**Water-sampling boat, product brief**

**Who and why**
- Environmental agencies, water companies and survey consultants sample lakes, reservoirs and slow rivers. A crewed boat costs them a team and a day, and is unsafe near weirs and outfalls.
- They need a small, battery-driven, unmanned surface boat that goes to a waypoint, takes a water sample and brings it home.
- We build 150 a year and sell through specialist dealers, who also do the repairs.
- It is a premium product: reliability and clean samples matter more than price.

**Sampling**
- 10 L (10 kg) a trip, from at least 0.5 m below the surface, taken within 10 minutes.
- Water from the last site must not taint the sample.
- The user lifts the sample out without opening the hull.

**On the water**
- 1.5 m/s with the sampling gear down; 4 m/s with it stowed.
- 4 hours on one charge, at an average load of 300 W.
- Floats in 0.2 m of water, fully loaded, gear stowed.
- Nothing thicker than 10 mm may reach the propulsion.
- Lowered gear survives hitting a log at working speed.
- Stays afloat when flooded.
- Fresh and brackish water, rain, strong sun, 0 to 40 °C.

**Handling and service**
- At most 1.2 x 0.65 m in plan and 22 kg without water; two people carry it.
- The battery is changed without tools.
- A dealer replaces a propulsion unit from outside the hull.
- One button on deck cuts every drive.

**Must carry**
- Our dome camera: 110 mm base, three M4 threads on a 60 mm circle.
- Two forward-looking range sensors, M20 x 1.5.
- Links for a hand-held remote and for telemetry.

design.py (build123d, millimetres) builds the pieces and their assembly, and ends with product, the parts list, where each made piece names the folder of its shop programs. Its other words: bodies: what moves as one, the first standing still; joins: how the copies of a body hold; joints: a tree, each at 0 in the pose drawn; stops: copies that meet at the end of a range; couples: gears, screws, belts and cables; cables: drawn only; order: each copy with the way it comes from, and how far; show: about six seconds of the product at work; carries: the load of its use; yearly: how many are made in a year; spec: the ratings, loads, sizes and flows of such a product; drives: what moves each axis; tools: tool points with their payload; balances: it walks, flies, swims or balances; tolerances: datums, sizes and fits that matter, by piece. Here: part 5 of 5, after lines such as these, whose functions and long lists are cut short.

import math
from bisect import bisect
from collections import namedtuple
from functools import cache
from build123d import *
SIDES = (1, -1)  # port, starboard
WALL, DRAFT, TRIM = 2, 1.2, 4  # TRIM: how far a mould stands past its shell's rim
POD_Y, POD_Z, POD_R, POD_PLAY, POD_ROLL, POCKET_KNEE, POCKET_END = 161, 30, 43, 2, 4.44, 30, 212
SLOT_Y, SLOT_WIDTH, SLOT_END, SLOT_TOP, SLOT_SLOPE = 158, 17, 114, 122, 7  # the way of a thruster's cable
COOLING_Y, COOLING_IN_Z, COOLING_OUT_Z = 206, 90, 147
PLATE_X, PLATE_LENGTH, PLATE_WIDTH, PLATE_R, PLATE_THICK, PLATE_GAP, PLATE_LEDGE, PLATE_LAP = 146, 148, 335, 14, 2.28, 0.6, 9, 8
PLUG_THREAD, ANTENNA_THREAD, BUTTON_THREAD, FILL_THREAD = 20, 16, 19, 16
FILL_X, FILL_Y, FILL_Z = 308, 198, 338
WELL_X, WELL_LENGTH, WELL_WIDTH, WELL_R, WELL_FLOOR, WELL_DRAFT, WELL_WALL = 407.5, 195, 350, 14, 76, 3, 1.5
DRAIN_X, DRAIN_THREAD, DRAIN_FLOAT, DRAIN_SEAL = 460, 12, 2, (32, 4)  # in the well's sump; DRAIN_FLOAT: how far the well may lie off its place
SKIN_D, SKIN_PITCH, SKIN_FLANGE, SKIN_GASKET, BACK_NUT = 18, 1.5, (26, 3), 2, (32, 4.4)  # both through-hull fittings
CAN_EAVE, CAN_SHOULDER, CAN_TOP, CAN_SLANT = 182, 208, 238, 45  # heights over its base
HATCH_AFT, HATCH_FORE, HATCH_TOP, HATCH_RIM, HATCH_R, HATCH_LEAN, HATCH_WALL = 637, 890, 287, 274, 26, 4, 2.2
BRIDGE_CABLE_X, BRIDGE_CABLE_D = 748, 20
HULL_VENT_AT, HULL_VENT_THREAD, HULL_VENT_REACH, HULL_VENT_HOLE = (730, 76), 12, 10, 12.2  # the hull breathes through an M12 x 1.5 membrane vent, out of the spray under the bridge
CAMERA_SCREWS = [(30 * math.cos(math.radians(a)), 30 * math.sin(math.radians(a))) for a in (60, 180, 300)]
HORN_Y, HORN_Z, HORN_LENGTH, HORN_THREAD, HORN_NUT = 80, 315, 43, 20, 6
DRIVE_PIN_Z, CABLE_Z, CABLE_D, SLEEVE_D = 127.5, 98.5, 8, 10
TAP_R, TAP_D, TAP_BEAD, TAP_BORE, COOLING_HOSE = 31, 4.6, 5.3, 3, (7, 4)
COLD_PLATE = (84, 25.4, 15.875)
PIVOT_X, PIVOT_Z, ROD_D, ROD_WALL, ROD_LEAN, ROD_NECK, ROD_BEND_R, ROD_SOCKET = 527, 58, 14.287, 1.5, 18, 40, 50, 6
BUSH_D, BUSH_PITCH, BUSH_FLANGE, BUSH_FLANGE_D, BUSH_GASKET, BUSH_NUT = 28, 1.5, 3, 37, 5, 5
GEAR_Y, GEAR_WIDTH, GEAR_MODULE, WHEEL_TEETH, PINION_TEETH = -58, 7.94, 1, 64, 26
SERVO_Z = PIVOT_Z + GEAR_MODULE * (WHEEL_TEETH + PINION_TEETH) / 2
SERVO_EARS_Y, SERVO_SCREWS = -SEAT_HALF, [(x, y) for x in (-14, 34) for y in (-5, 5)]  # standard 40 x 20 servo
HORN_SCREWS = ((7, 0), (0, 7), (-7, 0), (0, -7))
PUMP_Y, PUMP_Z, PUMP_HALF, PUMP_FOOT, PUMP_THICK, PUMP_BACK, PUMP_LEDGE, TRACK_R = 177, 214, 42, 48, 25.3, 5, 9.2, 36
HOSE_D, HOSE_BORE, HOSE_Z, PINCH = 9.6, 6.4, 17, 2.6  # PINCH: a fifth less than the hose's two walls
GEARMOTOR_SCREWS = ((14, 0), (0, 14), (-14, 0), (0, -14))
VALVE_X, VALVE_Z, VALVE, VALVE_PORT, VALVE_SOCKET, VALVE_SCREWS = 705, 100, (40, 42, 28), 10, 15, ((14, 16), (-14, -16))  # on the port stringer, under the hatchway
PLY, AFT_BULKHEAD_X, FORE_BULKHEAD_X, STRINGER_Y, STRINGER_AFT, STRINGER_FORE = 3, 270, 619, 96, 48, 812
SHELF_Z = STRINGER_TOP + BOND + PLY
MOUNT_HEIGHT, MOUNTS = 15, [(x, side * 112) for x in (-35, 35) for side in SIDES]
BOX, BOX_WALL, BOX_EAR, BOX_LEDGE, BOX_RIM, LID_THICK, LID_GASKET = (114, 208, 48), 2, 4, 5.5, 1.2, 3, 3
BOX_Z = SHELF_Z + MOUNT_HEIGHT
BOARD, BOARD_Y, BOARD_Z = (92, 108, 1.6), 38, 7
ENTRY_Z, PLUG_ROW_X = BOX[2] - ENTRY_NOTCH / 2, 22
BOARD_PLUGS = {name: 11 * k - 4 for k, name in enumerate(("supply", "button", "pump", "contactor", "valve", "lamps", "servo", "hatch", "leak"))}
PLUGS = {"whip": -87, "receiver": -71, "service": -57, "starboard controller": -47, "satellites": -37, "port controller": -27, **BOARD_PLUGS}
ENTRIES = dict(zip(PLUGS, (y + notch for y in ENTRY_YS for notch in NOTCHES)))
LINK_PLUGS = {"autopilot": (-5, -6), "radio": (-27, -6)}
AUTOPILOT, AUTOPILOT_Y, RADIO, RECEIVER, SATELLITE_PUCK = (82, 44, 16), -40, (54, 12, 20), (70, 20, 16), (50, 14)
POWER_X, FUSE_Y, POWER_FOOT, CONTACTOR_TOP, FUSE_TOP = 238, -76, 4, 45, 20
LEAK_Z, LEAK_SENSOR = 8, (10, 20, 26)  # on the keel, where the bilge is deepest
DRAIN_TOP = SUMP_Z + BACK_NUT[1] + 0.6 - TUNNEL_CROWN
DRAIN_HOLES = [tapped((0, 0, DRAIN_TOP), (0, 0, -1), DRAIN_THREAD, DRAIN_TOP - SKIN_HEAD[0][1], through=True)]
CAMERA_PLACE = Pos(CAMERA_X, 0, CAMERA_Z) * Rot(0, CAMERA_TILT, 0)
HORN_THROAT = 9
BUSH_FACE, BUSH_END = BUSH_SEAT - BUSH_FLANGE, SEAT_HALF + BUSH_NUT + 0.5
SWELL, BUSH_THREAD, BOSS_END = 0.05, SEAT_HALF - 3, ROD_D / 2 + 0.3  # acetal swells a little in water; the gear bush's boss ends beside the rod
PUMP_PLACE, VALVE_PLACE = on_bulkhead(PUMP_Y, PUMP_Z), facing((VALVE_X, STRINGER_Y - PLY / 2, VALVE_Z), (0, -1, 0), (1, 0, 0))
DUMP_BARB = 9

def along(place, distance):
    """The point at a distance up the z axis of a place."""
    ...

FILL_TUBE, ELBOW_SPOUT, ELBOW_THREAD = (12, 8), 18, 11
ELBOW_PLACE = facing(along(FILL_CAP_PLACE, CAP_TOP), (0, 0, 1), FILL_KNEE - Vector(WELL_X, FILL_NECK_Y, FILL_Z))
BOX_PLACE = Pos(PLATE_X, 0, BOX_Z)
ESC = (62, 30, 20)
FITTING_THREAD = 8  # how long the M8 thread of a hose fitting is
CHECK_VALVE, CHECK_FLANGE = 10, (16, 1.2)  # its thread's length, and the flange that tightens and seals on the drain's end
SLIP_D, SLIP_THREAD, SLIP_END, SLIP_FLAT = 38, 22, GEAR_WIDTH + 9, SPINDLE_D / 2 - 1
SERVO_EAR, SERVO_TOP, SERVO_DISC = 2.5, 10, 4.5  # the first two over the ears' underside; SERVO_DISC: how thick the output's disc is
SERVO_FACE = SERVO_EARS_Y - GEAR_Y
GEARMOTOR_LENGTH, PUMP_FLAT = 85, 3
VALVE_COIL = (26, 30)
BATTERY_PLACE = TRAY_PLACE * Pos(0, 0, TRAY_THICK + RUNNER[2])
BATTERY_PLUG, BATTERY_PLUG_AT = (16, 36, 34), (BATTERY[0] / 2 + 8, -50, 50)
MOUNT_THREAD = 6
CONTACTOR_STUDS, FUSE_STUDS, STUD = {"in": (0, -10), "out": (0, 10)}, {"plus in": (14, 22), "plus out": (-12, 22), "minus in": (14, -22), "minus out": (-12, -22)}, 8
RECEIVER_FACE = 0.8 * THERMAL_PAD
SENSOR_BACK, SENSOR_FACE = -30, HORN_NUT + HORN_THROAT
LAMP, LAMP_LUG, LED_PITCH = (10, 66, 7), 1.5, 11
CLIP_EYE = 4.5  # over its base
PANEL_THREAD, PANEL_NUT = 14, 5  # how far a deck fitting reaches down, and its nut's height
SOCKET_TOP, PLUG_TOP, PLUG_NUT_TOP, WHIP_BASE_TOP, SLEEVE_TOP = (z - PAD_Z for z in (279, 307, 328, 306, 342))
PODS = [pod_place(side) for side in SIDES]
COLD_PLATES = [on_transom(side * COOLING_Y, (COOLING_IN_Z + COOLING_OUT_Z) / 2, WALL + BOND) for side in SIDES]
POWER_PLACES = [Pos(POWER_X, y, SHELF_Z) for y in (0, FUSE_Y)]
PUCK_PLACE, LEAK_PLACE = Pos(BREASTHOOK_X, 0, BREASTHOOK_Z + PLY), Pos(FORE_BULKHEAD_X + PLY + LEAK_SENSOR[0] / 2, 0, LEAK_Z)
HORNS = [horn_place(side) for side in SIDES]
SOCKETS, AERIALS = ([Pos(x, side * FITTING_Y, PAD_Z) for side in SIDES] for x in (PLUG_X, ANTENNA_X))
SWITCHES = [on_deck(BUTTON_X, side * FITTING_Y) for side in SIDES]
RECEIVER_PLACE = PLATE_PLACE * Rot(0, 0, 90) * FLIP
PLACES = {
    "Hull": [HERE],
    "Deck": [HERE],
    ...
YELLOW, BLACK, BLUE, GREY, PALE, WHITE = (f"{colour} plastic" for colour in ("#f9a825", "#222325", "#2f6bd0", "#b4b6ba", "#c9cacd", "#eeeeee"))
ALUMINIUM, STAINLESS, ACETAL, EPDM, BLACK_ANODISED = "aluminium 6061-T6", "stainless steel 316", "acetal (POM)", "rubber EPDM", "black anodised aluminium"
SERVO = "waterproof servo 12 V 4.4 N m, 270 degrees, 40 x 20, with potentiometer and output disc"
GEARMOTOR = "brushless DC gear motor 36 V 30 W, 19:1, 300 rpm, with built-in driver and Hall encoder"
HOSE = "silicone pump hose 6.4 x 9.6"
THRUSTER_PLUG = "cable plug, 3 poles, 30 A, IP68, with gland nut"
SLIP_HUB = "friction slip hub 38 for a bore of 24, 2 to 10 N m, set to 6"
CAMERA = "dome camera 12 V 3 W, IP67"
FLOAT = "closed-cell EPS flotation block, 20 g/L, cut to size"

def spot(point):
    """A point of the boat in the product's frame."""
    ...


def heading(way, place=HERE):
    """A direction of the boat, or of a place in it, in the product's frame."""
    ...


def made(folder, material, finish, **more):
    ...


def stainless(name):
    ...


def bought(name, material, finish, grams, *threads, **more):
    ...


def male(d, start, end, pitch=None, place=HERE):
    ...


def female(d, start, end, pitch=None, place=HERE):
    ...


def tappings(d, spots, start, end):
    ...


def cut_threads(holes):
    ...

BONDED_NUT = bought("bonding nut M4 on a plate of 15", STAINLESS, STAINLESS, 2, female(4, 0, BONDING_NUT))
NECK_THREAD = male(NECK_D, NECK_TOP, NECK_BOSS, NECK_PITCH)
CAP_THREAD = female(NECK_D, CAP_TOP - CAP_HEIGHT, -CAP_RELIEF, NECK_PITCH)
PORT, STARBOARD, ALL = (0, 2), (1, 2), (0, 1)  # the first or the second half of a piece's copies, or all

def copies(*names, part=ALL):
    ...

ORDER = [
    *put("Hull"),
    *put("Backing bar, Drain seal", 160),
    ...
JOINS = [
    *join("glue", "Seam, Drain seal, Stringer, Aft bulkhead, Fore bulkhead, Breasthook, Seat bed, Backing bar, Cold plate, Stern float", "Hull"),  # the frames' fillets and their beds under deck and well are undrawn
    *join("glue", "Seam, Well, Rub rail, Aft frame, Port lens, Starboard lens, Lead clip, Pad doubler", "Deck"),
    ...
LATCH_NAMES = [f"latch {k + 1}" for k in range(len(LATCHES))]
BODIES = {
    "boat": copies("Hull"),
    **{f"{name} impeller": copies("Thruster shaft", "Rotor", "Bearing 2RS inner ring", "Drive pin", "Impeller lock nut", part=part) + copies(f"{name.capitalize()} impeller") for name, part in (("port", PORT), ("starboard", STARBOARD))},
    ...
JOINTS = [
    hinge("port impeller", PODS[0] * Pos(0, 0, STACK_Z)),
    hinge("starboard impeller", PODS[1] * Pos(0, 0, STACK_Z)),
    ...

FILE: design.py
def cable(d, corners, bodies=("boat", "boat"), colour="black", sweep=24):
    """A cable through corners of the boat's frame; each is rounded as far as sweep and its legs allow."""
    corners = [Vector(corner) for corner in corners]
    legs = [b - a for a, b in zip(corners, corners[1:])]
    turns = [False, *(a.get_angle(b) > 1 for a, b in zip(legs, legs[1:])), False]
    room = [leg.length / max(turns[k] + turns[k + 1], 1) - 0.3 for k, leg in enumerate(legs)]
    stations = [(corners[0], legs[0])]
    for k, corner in enumerate(corners[1:-1]):
        reach = min(sweep, room[k], room[k + 1])
        if turns[k + 1]:
            stations += [(corner - legs[k].normalized() * reach, legs[k]), (corner + legs[k + 1].normalized() * reach, legs[k + 1])]
    stations.append((corners[-1], legs[-1]))
    return {"d": d, "finish": f"{colour} rubber", "through": [[bodies[k == len(stations) - 1], spot(point), heading(way.normalized())] for k, (point, way) in enumerate(stations)]}


def in_box(x, y, z):
    return (BOX_PLACE * Pos(x, y, z)).position


BOARD_TOP, AUTOPILOT_TOP, RADIO_TOP = BOARD_Z + BOARD[2], BOX_WALL + AUTOPILOT[2], BOX_WALL + RADIO[2]
TURN_X, ENTRY_HIGH = PLATE_X + BOX[0] / 2 + 17, BOX_Z + ENTRY_Z
LANE_Y, MAIN_D, WIRE_D, LEAD_D = 184, 7, 5.5, 3.4  # the cables pass the well at LANE_Y: power to starboard, signals to port


def lead(name, *corners, **more):
    """A lead from its plug in the control box, out through its notch in an entry seal, and on through corners."""
    y, plug = ENTRIES[name], BOARD_TOP if name in BOARD_PLUGS else RADIO_TOP if name == "whip" else AUTOPILOT_TOP
    return cable(LEAD_D, [in_box(PLUG_ROW_X, PLUGS[name], plug), in_box(PLUG_ROW_X, PLUGS[name], ENTRY_Z), in_box(2 * PLUG_ROW_X, y, ENTRY_Z), (TURN_X, y, ENTRY_HIGH), *corners], **more)

def forward(name, high, low, *corners, **more):
    """A lead that climbs to the height high, and runs forward along the port side of the well down to the height low."""
    return lead(name, (TURN_X, ENTRIES[name], high), (AFT_BULKHEAD_X - 18, LANE_Y, high), (FILL_X, LANE_Y, high), (WELL_X + 60, LANE_Y, low), *corners, **more)


def jumper(start, end, z=40):
    return cable(3, [in_box(*start), in_box(*start[:2], z), in_box(*end[:2], z), in_box(*end)])


def stud(unit, name, over=0):
    """A point on or over a stud of the contactor (0) or the fuse block (1)."""
    studs, top = ((CONTACTOR_STUDS, CONTACTOR_TOP), (FUSE_STUDS, FUSE_TOP))[unit]
    return (POWER_PLACES[unit] * Pos(*studs[name], top + STUD + over)).position


def controller(k, x, y, ahead=0):
    """A point on or ahead of a motor controller's face; x is up."""
    return (COLD_PLATES[k] * Pos(x, y, COLD_PLATE[2] + ESC[2] + ahead)).position


def under(place, z=None):
    """The terminals of a deck fitting, or the point at the height z on its axis."""
    end = along(place, -PANEL_THREAD)
    return end if z is None else along(place, z - place.position.Z)


def battery_lead(name, rise, lane, z):
    plug = (BATTERY_PLACE * Pos(BATTERY_PLUG_AT) * Pos(0, -BATTERY_PLUG[1] / 2, rise)).position
    end = stud(1, name)
    return [plug, (plug.X, -lane, plug.Z), (FORE_BULKHEAD_X - 40, -lane, z), (end.X, -lane, z), (end.X, end.Y, z), end]


def thruster_cable(k):
    side, sleeve, plug = SIDES[k], PODS[k] * Pos(0, POD_R + 3, CABLE_Z), along(SOCKETS[k], PLUG_NUT_TOP)
    knee = (sleeve * Pos(0, 25, 0)).position
    return cable(CABLE_D, [(sleeve * Pos(0, -25, 0)).position, sleeve.position, knee, (-17, side * SLOT_Y, knee.Z), (-13, side * 166, 170), (-6, side * 173, plug.Z + 4), (48, side * 200, plug.Z + 34), plug + Vector(0, 0, 28), plug], sweep=70)


def lamp_end(k, fore, behind=0):
    """The terminal at the fore (1) or aft (-1) end of a lamp's back, or a point behind it."""
    return (PLACES["Lamp"][k] * Pos(-LAMP[0] / 2 - behind, -SIDES[k] * fore * LAMP[1] / 3, -3.5)).position


def lamp_link():
    """The lead from one lamp to the other goes round the bow in its clips, clear of the hatchway."""
    eyes = [(clip * Pos(x, 0, CLIP_EYE)).position for clip in PLACES["Lead clip"] for x in (-18, 18)]
    return cable(LEAD_D, [lamp_end(0, 1), lamp_end(0, 1, 12), *eyes, lamp_end(1, 1, 12), lamp_end(1, 1)], sweep=14)


def receiver_end(x, below=0):
    return (RECEIVER_PLACE * Pos(x, 0, RECEIVER_FACE + RECEIVER[2] + below)).position


HATCH_PLUG, RECEIVER_PLUG, RECEIVER_Y = Vector(BRIDGE_CABLE_X, 0, HATCH_TOP), LINK_PLUGS["radio"], ENTRIES["receiver"]
MOTOR_BACK, COIL_SIDE = along(PUMP_PLACE, -GEARMOTOR_LENGTH), (VALVE_PLACE * Pos(VALVE_COIL[0] / 2, 0, VALVE[2] + VALVE_COIL[1] / 2)).position
PUCK_SIDE, LEAK_TOP = (PUCK_PLACE * Pos(-SATELLITE_PUCK[0] / 2, 0, 6)).position, along(LEAK_PLACE, LEAK_SENSOR[2])
AHEAD_X = FORE_BULKHEAD_X + 60  # where the leads are past the pump
ON_HATCH = ("hatch", "hatch")

# Rails: 33 V from the battery through the 80 A fuse to the contactor on 10 mm2 silicone wire, and on 6 mm2 to each motor controller: 19 A each at full speed, 22 A rated, 41 A for seconds;
#   33 V 2.2 A, 4.6 A at peak, through the 7.5 A branch fuse and the power button to the board on 10 A plugs; from it 12 V 5 A and 5 V 1 A, each by a converter of its own.
# Thrusters: a one-way 60 A controller each, its lasting current limited to 22 A; three cores of 2.5 mm2 (18 A rms each) through the deck plug; throttle lead from the autopilot.
# Pump gearmotor, 1 A and 2.5 A at peak: its own driver and 3 A fuse, with 33 V, speed, direction and Hall count on the pump lead.
# Rod servo, 1.1 A rated, 2 A when the hub slips and 3.3 A at stall: 12 V and pulse on the servo lead, through a shunt, a switch and a slow 2 A fuse of its own.
#   The board switches it off after 2 s over 1.2 A, so that the rod trails, and tells the autopilot.
# Rinse valve, lamps and contactor coil: a MOSFET each, with a diode across each coil.
# Camera and both range sensors: 12 V, 5 V, video and echoes on the hatch lead. Leak sensor: an input of the board.
# Autopilot: 5 V and serial link from the board; the satellite receiver with the compass, both radios and the service socket hang on it.
# Data radio: 433 MHz on the whip. Handset receiver: 2.4 GHz on the rod antenna, with 12 V, video and its link to the autopilot on one lead from the board.
# Both of its leads have a loop, so that the aft plate lifts off. No two of the board's plugs are alike.
# The power button is the stop: it takes the board's supply away, so the contactor drops and no drive has power.
# Each lead of several cores is drawn as one cable, without its plug and without the ties that hold it to hull and frames
CABLES = [
    cable(MAIN_D, battery_lead("plus in", 5, LANE_Y, 140), colour="red"),
    cable(MAIN_D, battery_lead("minus in", -5, LANE_Y, 130)),
    cable(MAIN_D, [stud(1, "plus out"), stud(1, "plus out", 50), stud(0, "in", 25), stud(0, "in")], colour="red"),
    cable(WIRE_D, [stud(0, "out"), stud(0, "out", 21), (POWER_X, COOLING_Y, 150), controller(0, -18, 7, 100), controller(0, -18, 7)], colour="red"),
    cable(WIRE_D, [stud(0, "out"), stud(0, "out", 30), (POWER_X, -COOLING_Y, 160), controller(1, -18, 7, 100), controller(1, -18, 7)], colour="red"),
    cable(WIRE_D, [stud(1, "minus out"), stud(1, "minus out", 64), (POWER_X - 10, COOLING_Y - 8, 168), controller(0, -18, -7, 90), controller(0, -18, -7)]),
    cable(WIRE_D, [stud(1, "minus out"), stud(1, "minus out", 21), (POWER_X - 12, -COOLING_Y - 7, 122), controller(1, -18, -7, 90), controller(1, -18, -7)]),
    *[cable(CABLE_D, [controller(k, 20, 0), under(SOCKETS[k], 140), under(SOCKETS[k])], sweep=40) for k in range(2)],
    *[thruster_cable(k) for k in range(2)],
    lead("supply", (TURN_X, FUSE_Y - 9, ENTRY_HIGH - 6), (TURN_X, FUSE_Y - 9, SHELF_Z + FUSE_TOP)),
    lead("contactor", (POWER_X, 48, ENTRY_HIGH), (POWER_X, 48, SHELF_Z + 20), (POWER_X, 20, SHELF_Z + 20)),
    lead("button", (TURN_X, ENTRIES["button"], 160), under(SWITCHES[0], 190), under(SWITCHES[0])),
    forward("servo", 164, 114, (550, LANE_Y, 114), (550, 125, 88), (550, 66, 88), (PIVOT_X, 42, SERVO_Z), (PIVOT_X, SERVO_EARS_Y + 27, SERVO_Z)),
    forward("leak", 172, 120, (595, LANE_Y, 120), (595, LANE_Y - 4, 84), (578, STRINGER_Y, 75), (600, 44, 58), (646, 26, 54), (LEAK_TOP.X, 0, 52), LEAK_TOP),
    forward("valve", 180, 128, (AHEAD_X + 20, LANE_Y, 128), (760, 150, VALVE_Z), (760, COIL_SIDE.Y, VALVE_Z), COIL_SIDE),
    forward("lamps", 188, 136, (AHEAD_X, LANE_Y, 136), lamp_end(0, -1, 14) - Vector(0, 0, 90), lamp_end(0, -1, 14), lamp_end(0, -1)),
    lamp_link(),
    forward("satellites", 196, 144, (AHEAD_X, LANE_Y, 144), (820, 160, PUCK_SIDE.Z), (870, 120, PUCK_SIDE.Z), PUCK_SIDE - Vector(30, 0, 0), PUCK_SIDE),
    forward("hatch", 204, 152, (AHEAD_X, LANE_Y, 152), (730, 150, 222), (796, 100, 232), HATCH_PLUG - Vector(0, 0, 42), HATCH_PLUG - Vector(0, 0, 18), bodies=("boat", "hatch")),
    forward("pump", PUMP_Z, PUMP_Z, MOTOR_BACK - Vector(22, 0, 0), MOTOR_BACK),
    lead("whip", (TURN_X, ENTRIES["whip"], 190), under(AERIALS[1], 200), under(AERIALS[1])),
    cable(LEAD_D, [
        in_box(*RECEIVER_PLUG, BOARD_TOP), in_box(*RECEIVER_PLUG, ENTRY_Z), in_box(RECEIVER_PLUG[0], RECEIVER_Y, ENTRY_Z), (TURN_X, RECEIVER_Y, ENTRY_HIGH), (TURN_X, RECEIVER_Y, 206),
        (130, -130, 212), (100, -60, 200), receiver_end(-20, 34), receiver_end(-20),
    ], sweep=16),
    cable(LEAD_D, [receiver_end(20), receiver_end(20, 34), (100, 70, 200), (190, 120, 200), under(AERIALS[0], 206), under(AERIALS[0])]),
    lead("service", (TURN_X, ENTRIES["service"], 182), under(SWITCHES[1], 190), under(SWITCHES[1])),
    *[lead(name, (TURN_X, ENTRIES[name], 168), (PLATE_X, SIDES[k] * 150, 168), controller(k, 2, 0, 40), controller(k, 2, 0)) for k, name in enumerate(("port controller", "starboard controller"))],
    jumper((*LINK_PLUGS["autopilot"], BOARD_TOP), (-5, AUTOPILOT_Y + 10, AUTOPILOT_TOP)),
    jumper((-15, AUTOPILOT_Y - 5, AUTOPILOT_TOP), (-15, PLUGS["whip"], RADIO_TOP)),
    cable(3, [HATCH_PLUG + Vector(6, 0, 3), along(CAMERA_PLACE, -14), CAMERA_PLACE.position], ON_HATCH),
    *[cable(3, [HATCH_PLUG + Vector(-5, side * 5, 3), (BRIDGE_CABLE_X - 12, side * 8, HORN_Z - 3), along(place, SENSOR_BACK - 14), along(place, SENSOR_BACK)], ON_HATCH) for side, place in zip(SIDES, HORNS)],
]

product = {
    "name": "Water-sampling surface boat",
    "yearly": 150,
    "pieces": {
        "Hull": made("hull", "ASA", "#45474a plastic"),
        "Deck": made("deck", "ASA", YELLOW),
        "Seam": bought("polyurethane marine adhesive, gunned bead", "rubber", "black rubber", 52),
        "Rub rail": made("rail", EPDM, "black rubber"),
        "Well": made("well", "ASA", YELLOW),
        "Drain": made("drain", ACETAL, BLACK, threads=[*cut_threads(DRAIN_HOLES), male(SKIN_D, DRAIN_TOP, WALL, SKIN_PITCH)]),
        "Drain valve": bought("flanged duckbill check valve M12, bore 6, opens at 2 mbar", "PP", BLACK, 2, male(DRAIN_THREAD, 0, -CHECK_VALVE)),
        "Drain seal": made("drain_seal", EPDM, "black rubber"),
        "Dump fitting": bought("flanged through-hull fitting M18 x 1.5 with 6.4 mm barb", ACETAL, BLACK, 6, male(SKIN_D, DUMP_BARB, 0, SKIN_PITCH)),
        "Skin gasket": made("skin_gasket", EPDM, "black rubber"),
        "Back nut": bought("flanged back nut M18 x 1.5", "PA6", BLACK, 2, female(SKIN_D, 0, BACK_NUT[1], SKIN_PITCH)),
        "Stringer": made("stringer", "plywood", "birch"),
        "Aft bulkhead": made("aft_bulkhead", "plywood", "birch"),
        "Fore bulkhead": made("fore_bulkhead", "plywood", "birch"),
        "Breasthook": made("breasthook", "plywood", "birch"),
        "Shelf": made("shelf", "plywood", "birch"),
        "Stern float": bought(FLOAT, "PS", WHITE, 58),
        "Side float": bought(FLOAT, "PS", WHITE, 26),
        "Bow float": bought(FLOAT, "PS", WHITE, 45),
        "Pod ring": made("pod_ring", "aluminium 6063-T6", "grey anodised aluminium"),
        "Motor can": made("motor_can", ALUMINIUM, BLACK_ANODISED),
        "Tail cone": made("tail_cone", "ABS", BLACK),
        "Seal head": made("seal_head", ALUMINIUM, BLACK_ANODISED),
        "Stator": bought("frameless brushless motor 33 V 700 W, 300 rpm/V: stator 42 x 44", "steel", "copper", 230),
        "Rotor": bought("frameless brushless motor 33 V 700 W, 300 rpm/V: magnet rotor 23 x 36", "steel", "steel", 90),
        "Thruster shaft": made("thruster_shaft", STAINLESS, STAINLESS),
        "Bearing 2RS inner ring": {"bought": "BEARING 608"},
        "Bearing 2RS outer ring": {"bought": "BEARING 608"},
        "Wave washer": bought("wave spring washer 15.8 x 21.5 x 0.25 for bearing 608, free 2.6, 65 N at 1", "spring steel", "blackened steel", 0.4, flexible=True),
        "Lip seal": bought("radial shaft seal 8 x 16 x 5, NBR", "rubber NBR", "black rubber", 1),
        "Head O-ring": {"bought": "ORING 38x2"},
        "Drive pin": stainless("ISO2338 3x14"),
        "Port impeller": made("port_impeller", "aluminium A356", "#b4b6ba paint"),
        "Starboard impeller": made("starboard_impeller", "aluminium A356", "#b4b6ba paint"),
        "Impeller lock nut": stainless("ISO7040 M6"),
        "Wear ring": made("wear_ring", ACETAL, BLACK),
        "Intake": made("intake", ALUMINIUM, "aluminium"),
        "Intake screw": stainless("ISO10642 M3x30"),
        "Grille": made("grille", STAINLESS, STAINLESS),
        "Grille screw": stainless("ISO7380 M3x5"),
        "Nozzle": made("nozzle", ALUMINIUM, "aluminium"),
        "Nozzle screw": stainless("ISO10642 M3x8"),
        "Tap pipe": made("tap_pipe", STAINLESS, STAINLESS),
        "Cable sleeve": made("cable_sleeve", "ABS", BLACK),
        "Pod pad": made("pod_pad", EPDM, "black rubber"),
        "Backing bar": made("backing_bar", ALUMINIUM, "aluminium"),
        "Pod washer": bought("bonded sealing washer M5, stainless and EPDM", STAINLESS, STAINLESS, 0.4),
        "Pod screw": stainless("ISO4762 M5x18"),
        "Cold plate": made("cold_plate", ALUMINIUM, "aluminium"),
        "Channel plug": stainless("ISO4026 M8x8"),
        "Motor controller": bought("one-way sensorless brushless motor controller 36 V 60 A, with precharge, current limit and heat cut-out", "aluminium", BLACK_ANODISED, 95),
        "Controller screw with thread lock": stainless("ISO7380 M3x8"),
        "Cooling inlet": bought("hose barb M8 for 4 mm hose", STAINLESS, STAINLESS, 6, male(8, 0, -FITTING_THREAD)),
        "Cooling outlet": bought("cooling water outlet M8", STAINLESS, STAINLESS, 6, male(8, 0, -FITTING_THREAD)),
        "Cooling hose": bought("silicone hose 4 x 7", "silicone", PALE, 3, tube=COOLING_HOSE[0]),
        "Cooling clip": bought("spring hose clip 7", STAINLESS, STAINLESS, 0.5),
        "Rod": made("rod", "aluminium 5052-H32", BLACK_ANODISED),
        "Strainer": made("strainer", "ABS", BLACK),
        "Spindle": made("spindle", ALUMINIUM, BLACK_ANODISED),
        "Spindle O-ring": {"bought": "ORING 18x2"},
        "Swivel O-ring": {"bought": "ORING 11x1.5"},
        "Rod screw": stainless("ISO10642 M4x25"),
        "Rod seat": made("rod_seat", "ABS", BLACK),
        "Seat bed": bought("polyurethane marine adhesive, gunned bed", "rubber", "black rubber", 18),
        "Seat insert": {"bought": "INSERT M4x6"},
        "Swivel bush": made("swivel_bush", ACETAL, WHITE, threads=[male(BUSH_D, BUSH_END, BUSH_THREAD, BUSH_PITCH)]),
        "Gear bush": made("gear_bush", ACETAL, WHITE, threads=[male(BUSH_D, BUSH_END, BUSH_THREAD, BUSH_PITCH)]),
        "Bush gasket": made("bush_gasket", EPDM, "black rubber"),
        "Bush nut": bought("nylon lock nut M28 x 1.5", "PA6", BLACK, 3, female(BUSH_D, 0, BUSH_NUT, BUSH_PITCH)),
        "Slip hub": bought(f"{SLIP_HUB}: hub with lining", "aluminium", BLACK_ANODISED, 30, male(SLIP_THREAD, SLIP_END, GEAR_WIDTH - 0.5, 1)),
        "Wheel": made("wheel", ALUMINIUM, "aluminium"),
        "Slip nut": bought(f"{SLIP_HUB}: nut with pressure plate and disc springs", STAINLESS, STAINLESS, 32, female(SLIP_THREAD, GEAR_WIDTH, SLIP_END, 1)),
        "Hub screw": stainless("ISO7380 M4x20"),
        "Servo": bought(SERVO, "aluminium", "#b3261e paint", 76),
        "Servo output": bought(SERVO, "aluminium", "aluminium", 5, *tappings(3, HORN_SCREWS, SERVO_FACE, SERVO_FACE - SERVO_DISC)),
        "Servo screw": stainless("ISO7380 M3x10"),
        "Pinion": made("pinion", "brass C360", "brass"),
        "Pinion screw": stainless("ISO7380 M3x12"),
        "Servo bracket": made("servo_bracket", ALUMINIUM, "aluminium"),
        "Bracket dowel": stainless("ISO2338 4x10"),
        "Bracket screw": stainless("ISO7380 M4x25"),
        "Outrigger": made("outrigger", ALUMINIUM, "aluminium"),
        "Pinion pin": stainless("ISO2338 6x14"),
        "Outrigger screw": stainless("ISO7380 M4x12"),
        "Pump housing": made("pump_housing", ACETAL, WHITE),
        "Pump housing screw": stainless("ISO10642 M4x35"),
        "Bulkhead nut": BONDED_NUT,
        "Gearmotor": bought(GEARMOTOR, "steel", "steel", 330, *tappings(3, GEARMOTOR_SCREWS, 0, -7)),
        "Gearmotor shaft": bought(GEARMOTOR, "steel", "steel", 12),
        "Gearmotor screw": stainless("ISO10642 M3x10"),
        "Pump rotor": made("pump_rotor", ALUMINIUM, "aluminium"),
        "Rotor set screw": stainless("ISO4026 M4x6"),
        "Roller pin": stainless("ISO2338 5x22"),
        "Roller": made("roller", ACETAL, BLACK),
        "Rotor lid": made("rotor_lid", ALUMINIUM, "aluminium"),
        "Hose guide": made("hose_guide", "ABS", BLACK),
        "Pump cover": made("pump_cover", "acrylic", "clear"),
        "Pump cover screw": stainless("ISO7380 M4x16"),
        "Rinse valve": bought("three-way solenoid valve 12 V 4 W, two 6.4 mm barbs and a 12 mm push-in socket", "PP", BLACK, 110),
        "Valve screw": stainless("ISO7380 M4x35"),
        "Valve nut": BONDED_NUT,
        "Hose connector": bought("straight hose connector with collar, 6.4 mm barbs", "PP", WHITE, 1),
        "Pump hose": bought(HOSE, "silicone", PALE, 9, tube=HOSE_D),
        "Suction hose": bought(HOSE, "silicone", PALE, 12, tube=HOSE_D),
        "Delivery hose": bought(HOSE, "silicone", PALE, 8, tube=HOSE_D),
        "Dump hose": bought(HOSE, "silicone", PALE, 8, tube=HOSE_D),
        "Hose clip": bought("spring hose clip 9.5", STAINLESS, STAINLESS, 1),
        "Deck gland": bought("bored-through bulkhead gland M16 x 1 for 12 mm tube, with O-ring and collet", STAINLESS, STAINLESS, 19, male(FILL_THREAD, 0, -PANEL_THREAD, 1)),
        "Gland nut": bought("panel nut M16 x 1", "brass", "nickel", 6, female(FILL_THREAD, 0, PANEL_NUT, 1)),
        "Fill tube": bought("polyurethane tube 8 x 12", "TPU", GREY, 60, tube=FILL_TUBE[0]),
        "Elbow": bought("swivel elbow M12, 12 mm push-in", "PP", GREY, 8, male(12, 0, -ELBOW_THREAD)),
        "Elbow nut": bought("nylon lock nut M12", "PA6", WHITE, 1, female(12, 0, PANEL_NUT)),
        "Canister": made("canister", "HDPE", PALE),
        "Canister neck": made("canister_neck", "HDPE", PALE, threads=[NECK_THREAD]),
        "Fill cap": made("fill_cap", "HDPE", BLUE, threads=[CAP_THREAD]),
        "Pour cap": made("cap", "HDPE", BLUE, threads=[CAP_THREAD]),
        "Cap seal": made("cap_seal", EPDM, "black rubber"),
        "Battery tray": made("battery_tray", "aluminium 5052-H32", "aluminium"),
        "Cleat": made("cleat", ALUMINIUM, "aluminium"),
        "Cleat washer": stainless("ISO7089 M4"),
        "Cleat screw": stainless("ISO7380 M4x12"),
        "Runner": made("runner", "ABS", BLACK),
        "Tray screw": stainless("ISO7380 M4x10"),
        "Battery": bought("lithium battery pack 8S 33 V 45 Ah with protection board, thermistor and quick plug", "ABS", "#2b2f36 plastic", 7300),
        "Battery strap": bought("webbing strap 25 mm with cam buckle", "fabric", "black fabric", 40),
        "Contactor": bought("sealed contactor 48 V 100 A, coil 12 V 3 W", "PA6", BLACK, 170),
        "Fuse block": bought("covered fuse block 58 V with 80 A fuse, 7.5 A branch fuse and negative bus", "PA6", BLACK, 90),
        "Rubber mount": bought("rubber mount 15 x 15, M4 inside both ends", "rubber NR", "black rubber", 6, female(4, 0, MOUNT_THREAD), female(4, MOUNT_HEIGHT, MOUNT_HEIGHT - MOUNT_THREAD)),
        "Shelf screw": stainless("ISO7380 M4x8"),
        "Shelf nut": BONDED_NUT,
        "Power screw": stainless("ISO7380 M4x12"),
        "Control box": made("control_box", "PA12", GREY),
        "Box screw": stainless("ISO7380 M4x8"),
        "Board insert": {"bought": "INSERT M3x5"},
        "Board": made("board", "FR4", "green"),
        "Board screw": stainless("ISO7380 M3x6"),
        "Autopilot": bought("autopilot 5 V 2.5 W with inertial sensor and logger", "ABS", BLACK, 40),
        "Data radio": bought("telemetry radio 433 MHz, 5 V 0.5 W", "ABS", BLACK, 15),
        "Handset receiver": bought("handset receiver with video link 2.4 GHz, 12 V 5 W, in a flanged case", "aluminium", BLACK_ANODISED, 47),
        "Thermal pad": bought("self-adhesive thermal pad 70 x 20 x 1.5, 3 W/m K", "silicone", GREY, 5),
        "Receiver nut": BONDED_NUT,
        "Receiver screw": stainless("ISO7380 M4x6"),
        "Entry seal": made("entry_seal", EPDM, "black rubber"),
        "Lid insert": {"bought": "INSERT M3x5"},
        "Box gasket": made("box_gasket", "foam", "black foam"),
        "Box lid": made("box_lid", "ABS", GREY),
        "Lid screw": stainless("ISO7380 M3x10"),
        "Satellite receiver": bought("satellite receiver with antenna and compass, CAN, 5 V 0.5 W", "ABS", BLACK, 32),
        "Leak sensor": bought("bilge water probe 5 V", "ABS", BLUE, 6),
        "Aft frame": made("aft_frame", "ASA", BLACK),
        "Frame insert": {"bought": "INSERT M3x5"},
        "Aft gasket": made("aft_gasket", "foam", "black foam"),
        "Aft plate": made("aft_plate", "aluminium 5052-H32", "aluminium"),
        "Plate screw": stainless("ISO10642 M3x10"),
        "Port handle": made("port_handle", "PA12", BLACK),
        "Starboard handle": made("starboard_handle", "PA12", BLACK),
        "Handle insert": {"bought": "INSERT M6x10"},
        "Handle washer": bought("bonded sealing washer M6, stainless and EPDM", STAINLESS, STAINLESS, 0.5),
        "Handle screw": stainless("ISO7380 M6x12"),
        "Port lens": made("port_lens", "resin", "#d3161c plastic"),
        "Starboard lens": made("starboard_lens", "resin", "#35b44a plastic"),
        "Lens screw": {**stainless("ISO7380 M3x12"), "finish": "blackened steel"},
        "Lens washer": bought("bonded sealing washer M3, stainless and EPDM", STAINLESS, STAINLESS, 0.2),
        "Lens nut": stainless("ISO10511 M3"),
        "Lamp": bought("sealed LED light bar 12 V 0.5 W, six LEDs of 120 degrees, with lugs", "PC", "clear", 7),
        "Lead clip": bought("adhesive cable clip for 4 mm", "PA6", WHITE, 0.4),
        "Pad doubler": made("pad_doubler", ALUMINIUM, "aluminium"),
        "Thruster socket": bought("panel socket M20 x 1.5, 3 poles, 30 A, IP68, with coupling ring", "PA6", BLUE, 24, male(PLUG_THREAD, 0, -PANEL_THREAD, 1.5), female(18, SOCKET_TOP, SOCKET_TOP - 12, 1)),
        "Socket nut": bought("panel nut M20 x 1.5", "brass", "nickel", 8, female(PLUG_THREAD, 0, PANEL_NUT, 1.5)),
        "Thruster plug": bought(THRUSTER_PLUG, "PA6", BLACK, 20, male(18, SOCKET_TOP, SOCKET_TOP - 11, 1)),
        "Plug nut": bought(THRUSTER_PLUG, "PA6", BLUE, 4),
        "Antenna socket": bought("antenna deck mount M16 x 1, 50 ohms", "aluminium", "chrome", 55, male(ANTENNA_THREAD, 0, -PANEL_THREAD, 1), female(16, SLEEVE_TOP, SLEEVE_TOP - 14, 1)),
        "Rod antenna": bought("glass-fibre rod antenna 2.4 GHz, 50 ohms", "glass fibre", "#cfd0d2 plastic", 70, male(16, SLEEVE_TOP, SLEEVE_TOP - 12, 1)),
        "Whip base": bought("whip antenna deck mount M16 x 1, 50 ohms", "PA6", BLACK, 45, male(ANTENNA_THREAD, 0, -PANEL_THREAD, 1), female(8, WHIP_BASE_TOP, WHIP_BASE_TOP - 12)),
        "Whip": bought("steel whip antenna 433 MHz with loading coil, 50 ohms", STAINLESS, "chrome", 70, male(8, WHIP_BASE_TOP, WHIP_BASE_TOP - 10)),
        "Antenna nut": bought("panel nut M16 x 1", "brass", "nickel", 6, female(ANTENNA_THREAD, 0, PANEL_NUT, 1)),
        "Power button": bought("latching push button switch 19 mm, 36 V 5 A, IP67", STAINLESS, STAINLESS, 16, male(BUTTON_THREAD, 0, -PANEL_THREAD, 1)),
        "Service socket": bought("USB panel socket M19 x 1, IP68", "PA6", BLACK, 12, male(BUTTON_THREAD, 0, -PANEL_THREAD, 1), male(20, 8, 14, 1)),
        "Service cap": bought("sealing cap M20 x 1", "PA6", BLUE, 3, female(20, 8, 14.5, 1)),
        "Button nut": bought("panel nut M19 x 1", "brass", "nickel", 6, female(BUTTON_THREAD, 0, PANEL_NUT, 1)),
        "Hatch": made("hatch", "ASA", YELLOW),
        "Hatch gasket": made("hatch_gasket", "foam", "black foam"),
        "Aft rib": made("aft_rib", "ASA", YELLOW),
        "Fore rib": made("fore_rib", "ASA", YELLOW),
        "Long rib": made("long_rib", "ASA", YELLOW),
        "Side rib": made("side_rib", "ASA", YELLOW),
        "Latch bush": made("latch_bush", "ABS", BLACK),
        "Latch knob": made("latch_knob", ALUMINIUM, "aluminium"),
        "Latch O-ring": {"bought": "ORING 8x1"},
        "Latch cam": made("latch_cam", STAINLESS, STAINLESS),
        "Latch washer": stainless("ISO7089 M4"),
        "Latch screw": stainless("ISO7380 M4x8"),
        "Hatch socket": bought("panel socket 20 mm with plug, 8 poles, IP67", "PA6", BLACK, 14),
        "Hull vent": bought("pressure vent M12 x 1.5 with ePTFE membrane and O-ring, IP68, 4 L/min at 70 mbar", "PA6", BLACK, 2, male(HULL_VENT_THREAD, 0, -HULL_VENT_REACH, 1.5)),
        "Vent nut": bought("nylon lock nut M12 x 1.5", "PA6", BLACK, 1, female(HULL_VENT_THREAD, 0, PANEL_NUT, 1.5)),
        "Bridge": made("bridge", "PA12", "#f9a825 paint"),
        "Bridge insert": {"bought": "INSERT M4x6"},
        "Bridge washer": bought("bonded sealing washer M4, stainless and EPDM", STAINLESS, STAINLESS, 0.3),
        "Bridge screw": stainless("ISO7380 M4x10"),
        "Camera": bought(CAMERA, "aluminium", "#e4e5e7 paint", 230, *tappings(4, CAMERA_SCREWS, 0, 7)),
        "Camera dome": bought(CAMERA, "PC", "#26282b plastic", 30),
        "Camera screw with thread lock": stainless("ISO7380 M4x8"),
        "Sensor": bought("ultrasonic range sensor M20 x 1.5, 10 m, 5 V 0.2 W, IP67", "PBT", BLACK, 28, male(HORN_THREAD, SENSOR_BACK, SENSOR_FACE, 1.5)),
        "Sensor nut": bought("nylon lock nut M20 x 1.5", "PA6", BLACK, 2, female(HORN_THREAD, 0, HORN_NUT, 1.5)),
        "Sensor back nut": bought("nylon lock nut M20 x 1.5", "PA6", BLACK, 2, female(HORN_THREAD, 0, HORN_NUT, 1.5)),
        "Horn": made("horn", "ASA", BLACK, threads=[female(HORN_THREAD, 0, HORN_THROAT, 1.5)]),
    },
    "bodies": BODIES,
    "joins": JOINS,
    "joints": JOINTS,
    "stops": [{"joint": name, "at": end, "between": [f"Latch cam-{k + 1}", f"Latch bush-{k + 1}"]} for k, name in enumerate(LATCH_NAMES) for end in (0, 90)],
    "couples": [{"follows": "rod servo", "drive": "rod", "ratio": -WHEEL_TEETH / PINION_TEETH, "between": ["Pinion-1", "Wheel-1"]}],
    "drives": [
        *[{"joint": f"{name} impeller", "by": copies("Stator", "Rotor", part=part), "rated": 0.7, "peak": 1.3, "speed": 8500 * 6} for name, part in (("port", PORT), ("starboard", STARBOARD))],
        {"joint": "rod", "by": copies("Servo", "Servo output"), "rated": 3.6, "peak": 6, "speed": 30},  # the slip hub sets the peak; the water drags on the lowered rod with 2.5 N m at 1.5 m/s
        {"joint": "pump", "by": copies("Gearmotor", "Gearmotor shaft"), "rated": 0.8, "peak": 2, "speed": 300 * 6},
    ],
    "tools": [{"on": "Canister-1", "at": spot((WELL_X, 0, WELL_FLOOR + CAN_SHOULDER / 2)), "payload_kg": 10}],
    "carries": [{"on": ["Canister-1"], "newtons": 100}],  # 10 L of water
    "tolerances": {"together": [["Pump rotor", "Rotor lid"]]},  # they are reamed one after the other in the same jig
    "balances": True,  # it floats
    "cables": CABLES,
    "order": ORDER,
    "show": [
        {"light": True, "move": {"pump": -1080}, "seconds": 1.5, "steady": True},
        {"move": {"rod": 90}, "seconds": 1.5},
        {"move": {"port impeller": 1440, "starboard impeller": -1440}, "seconds": 1.5, "steady": True},
        {"move": {"rod": 0}, "seconds": 1.5},
    ],
    "spec": {
        "size": [1050, 550, None],
        "grams": 17300,
        "volts": 33,
        "watts": 300,
        "run_hours": 4,
        "flows": [{"of": "water", "bar": 1, "in": spot(along(PLACES["Strainer"][0], 8)), "out": spot(along(ELBOW_PLACE, -4)), "bore": 4}],
    },
}
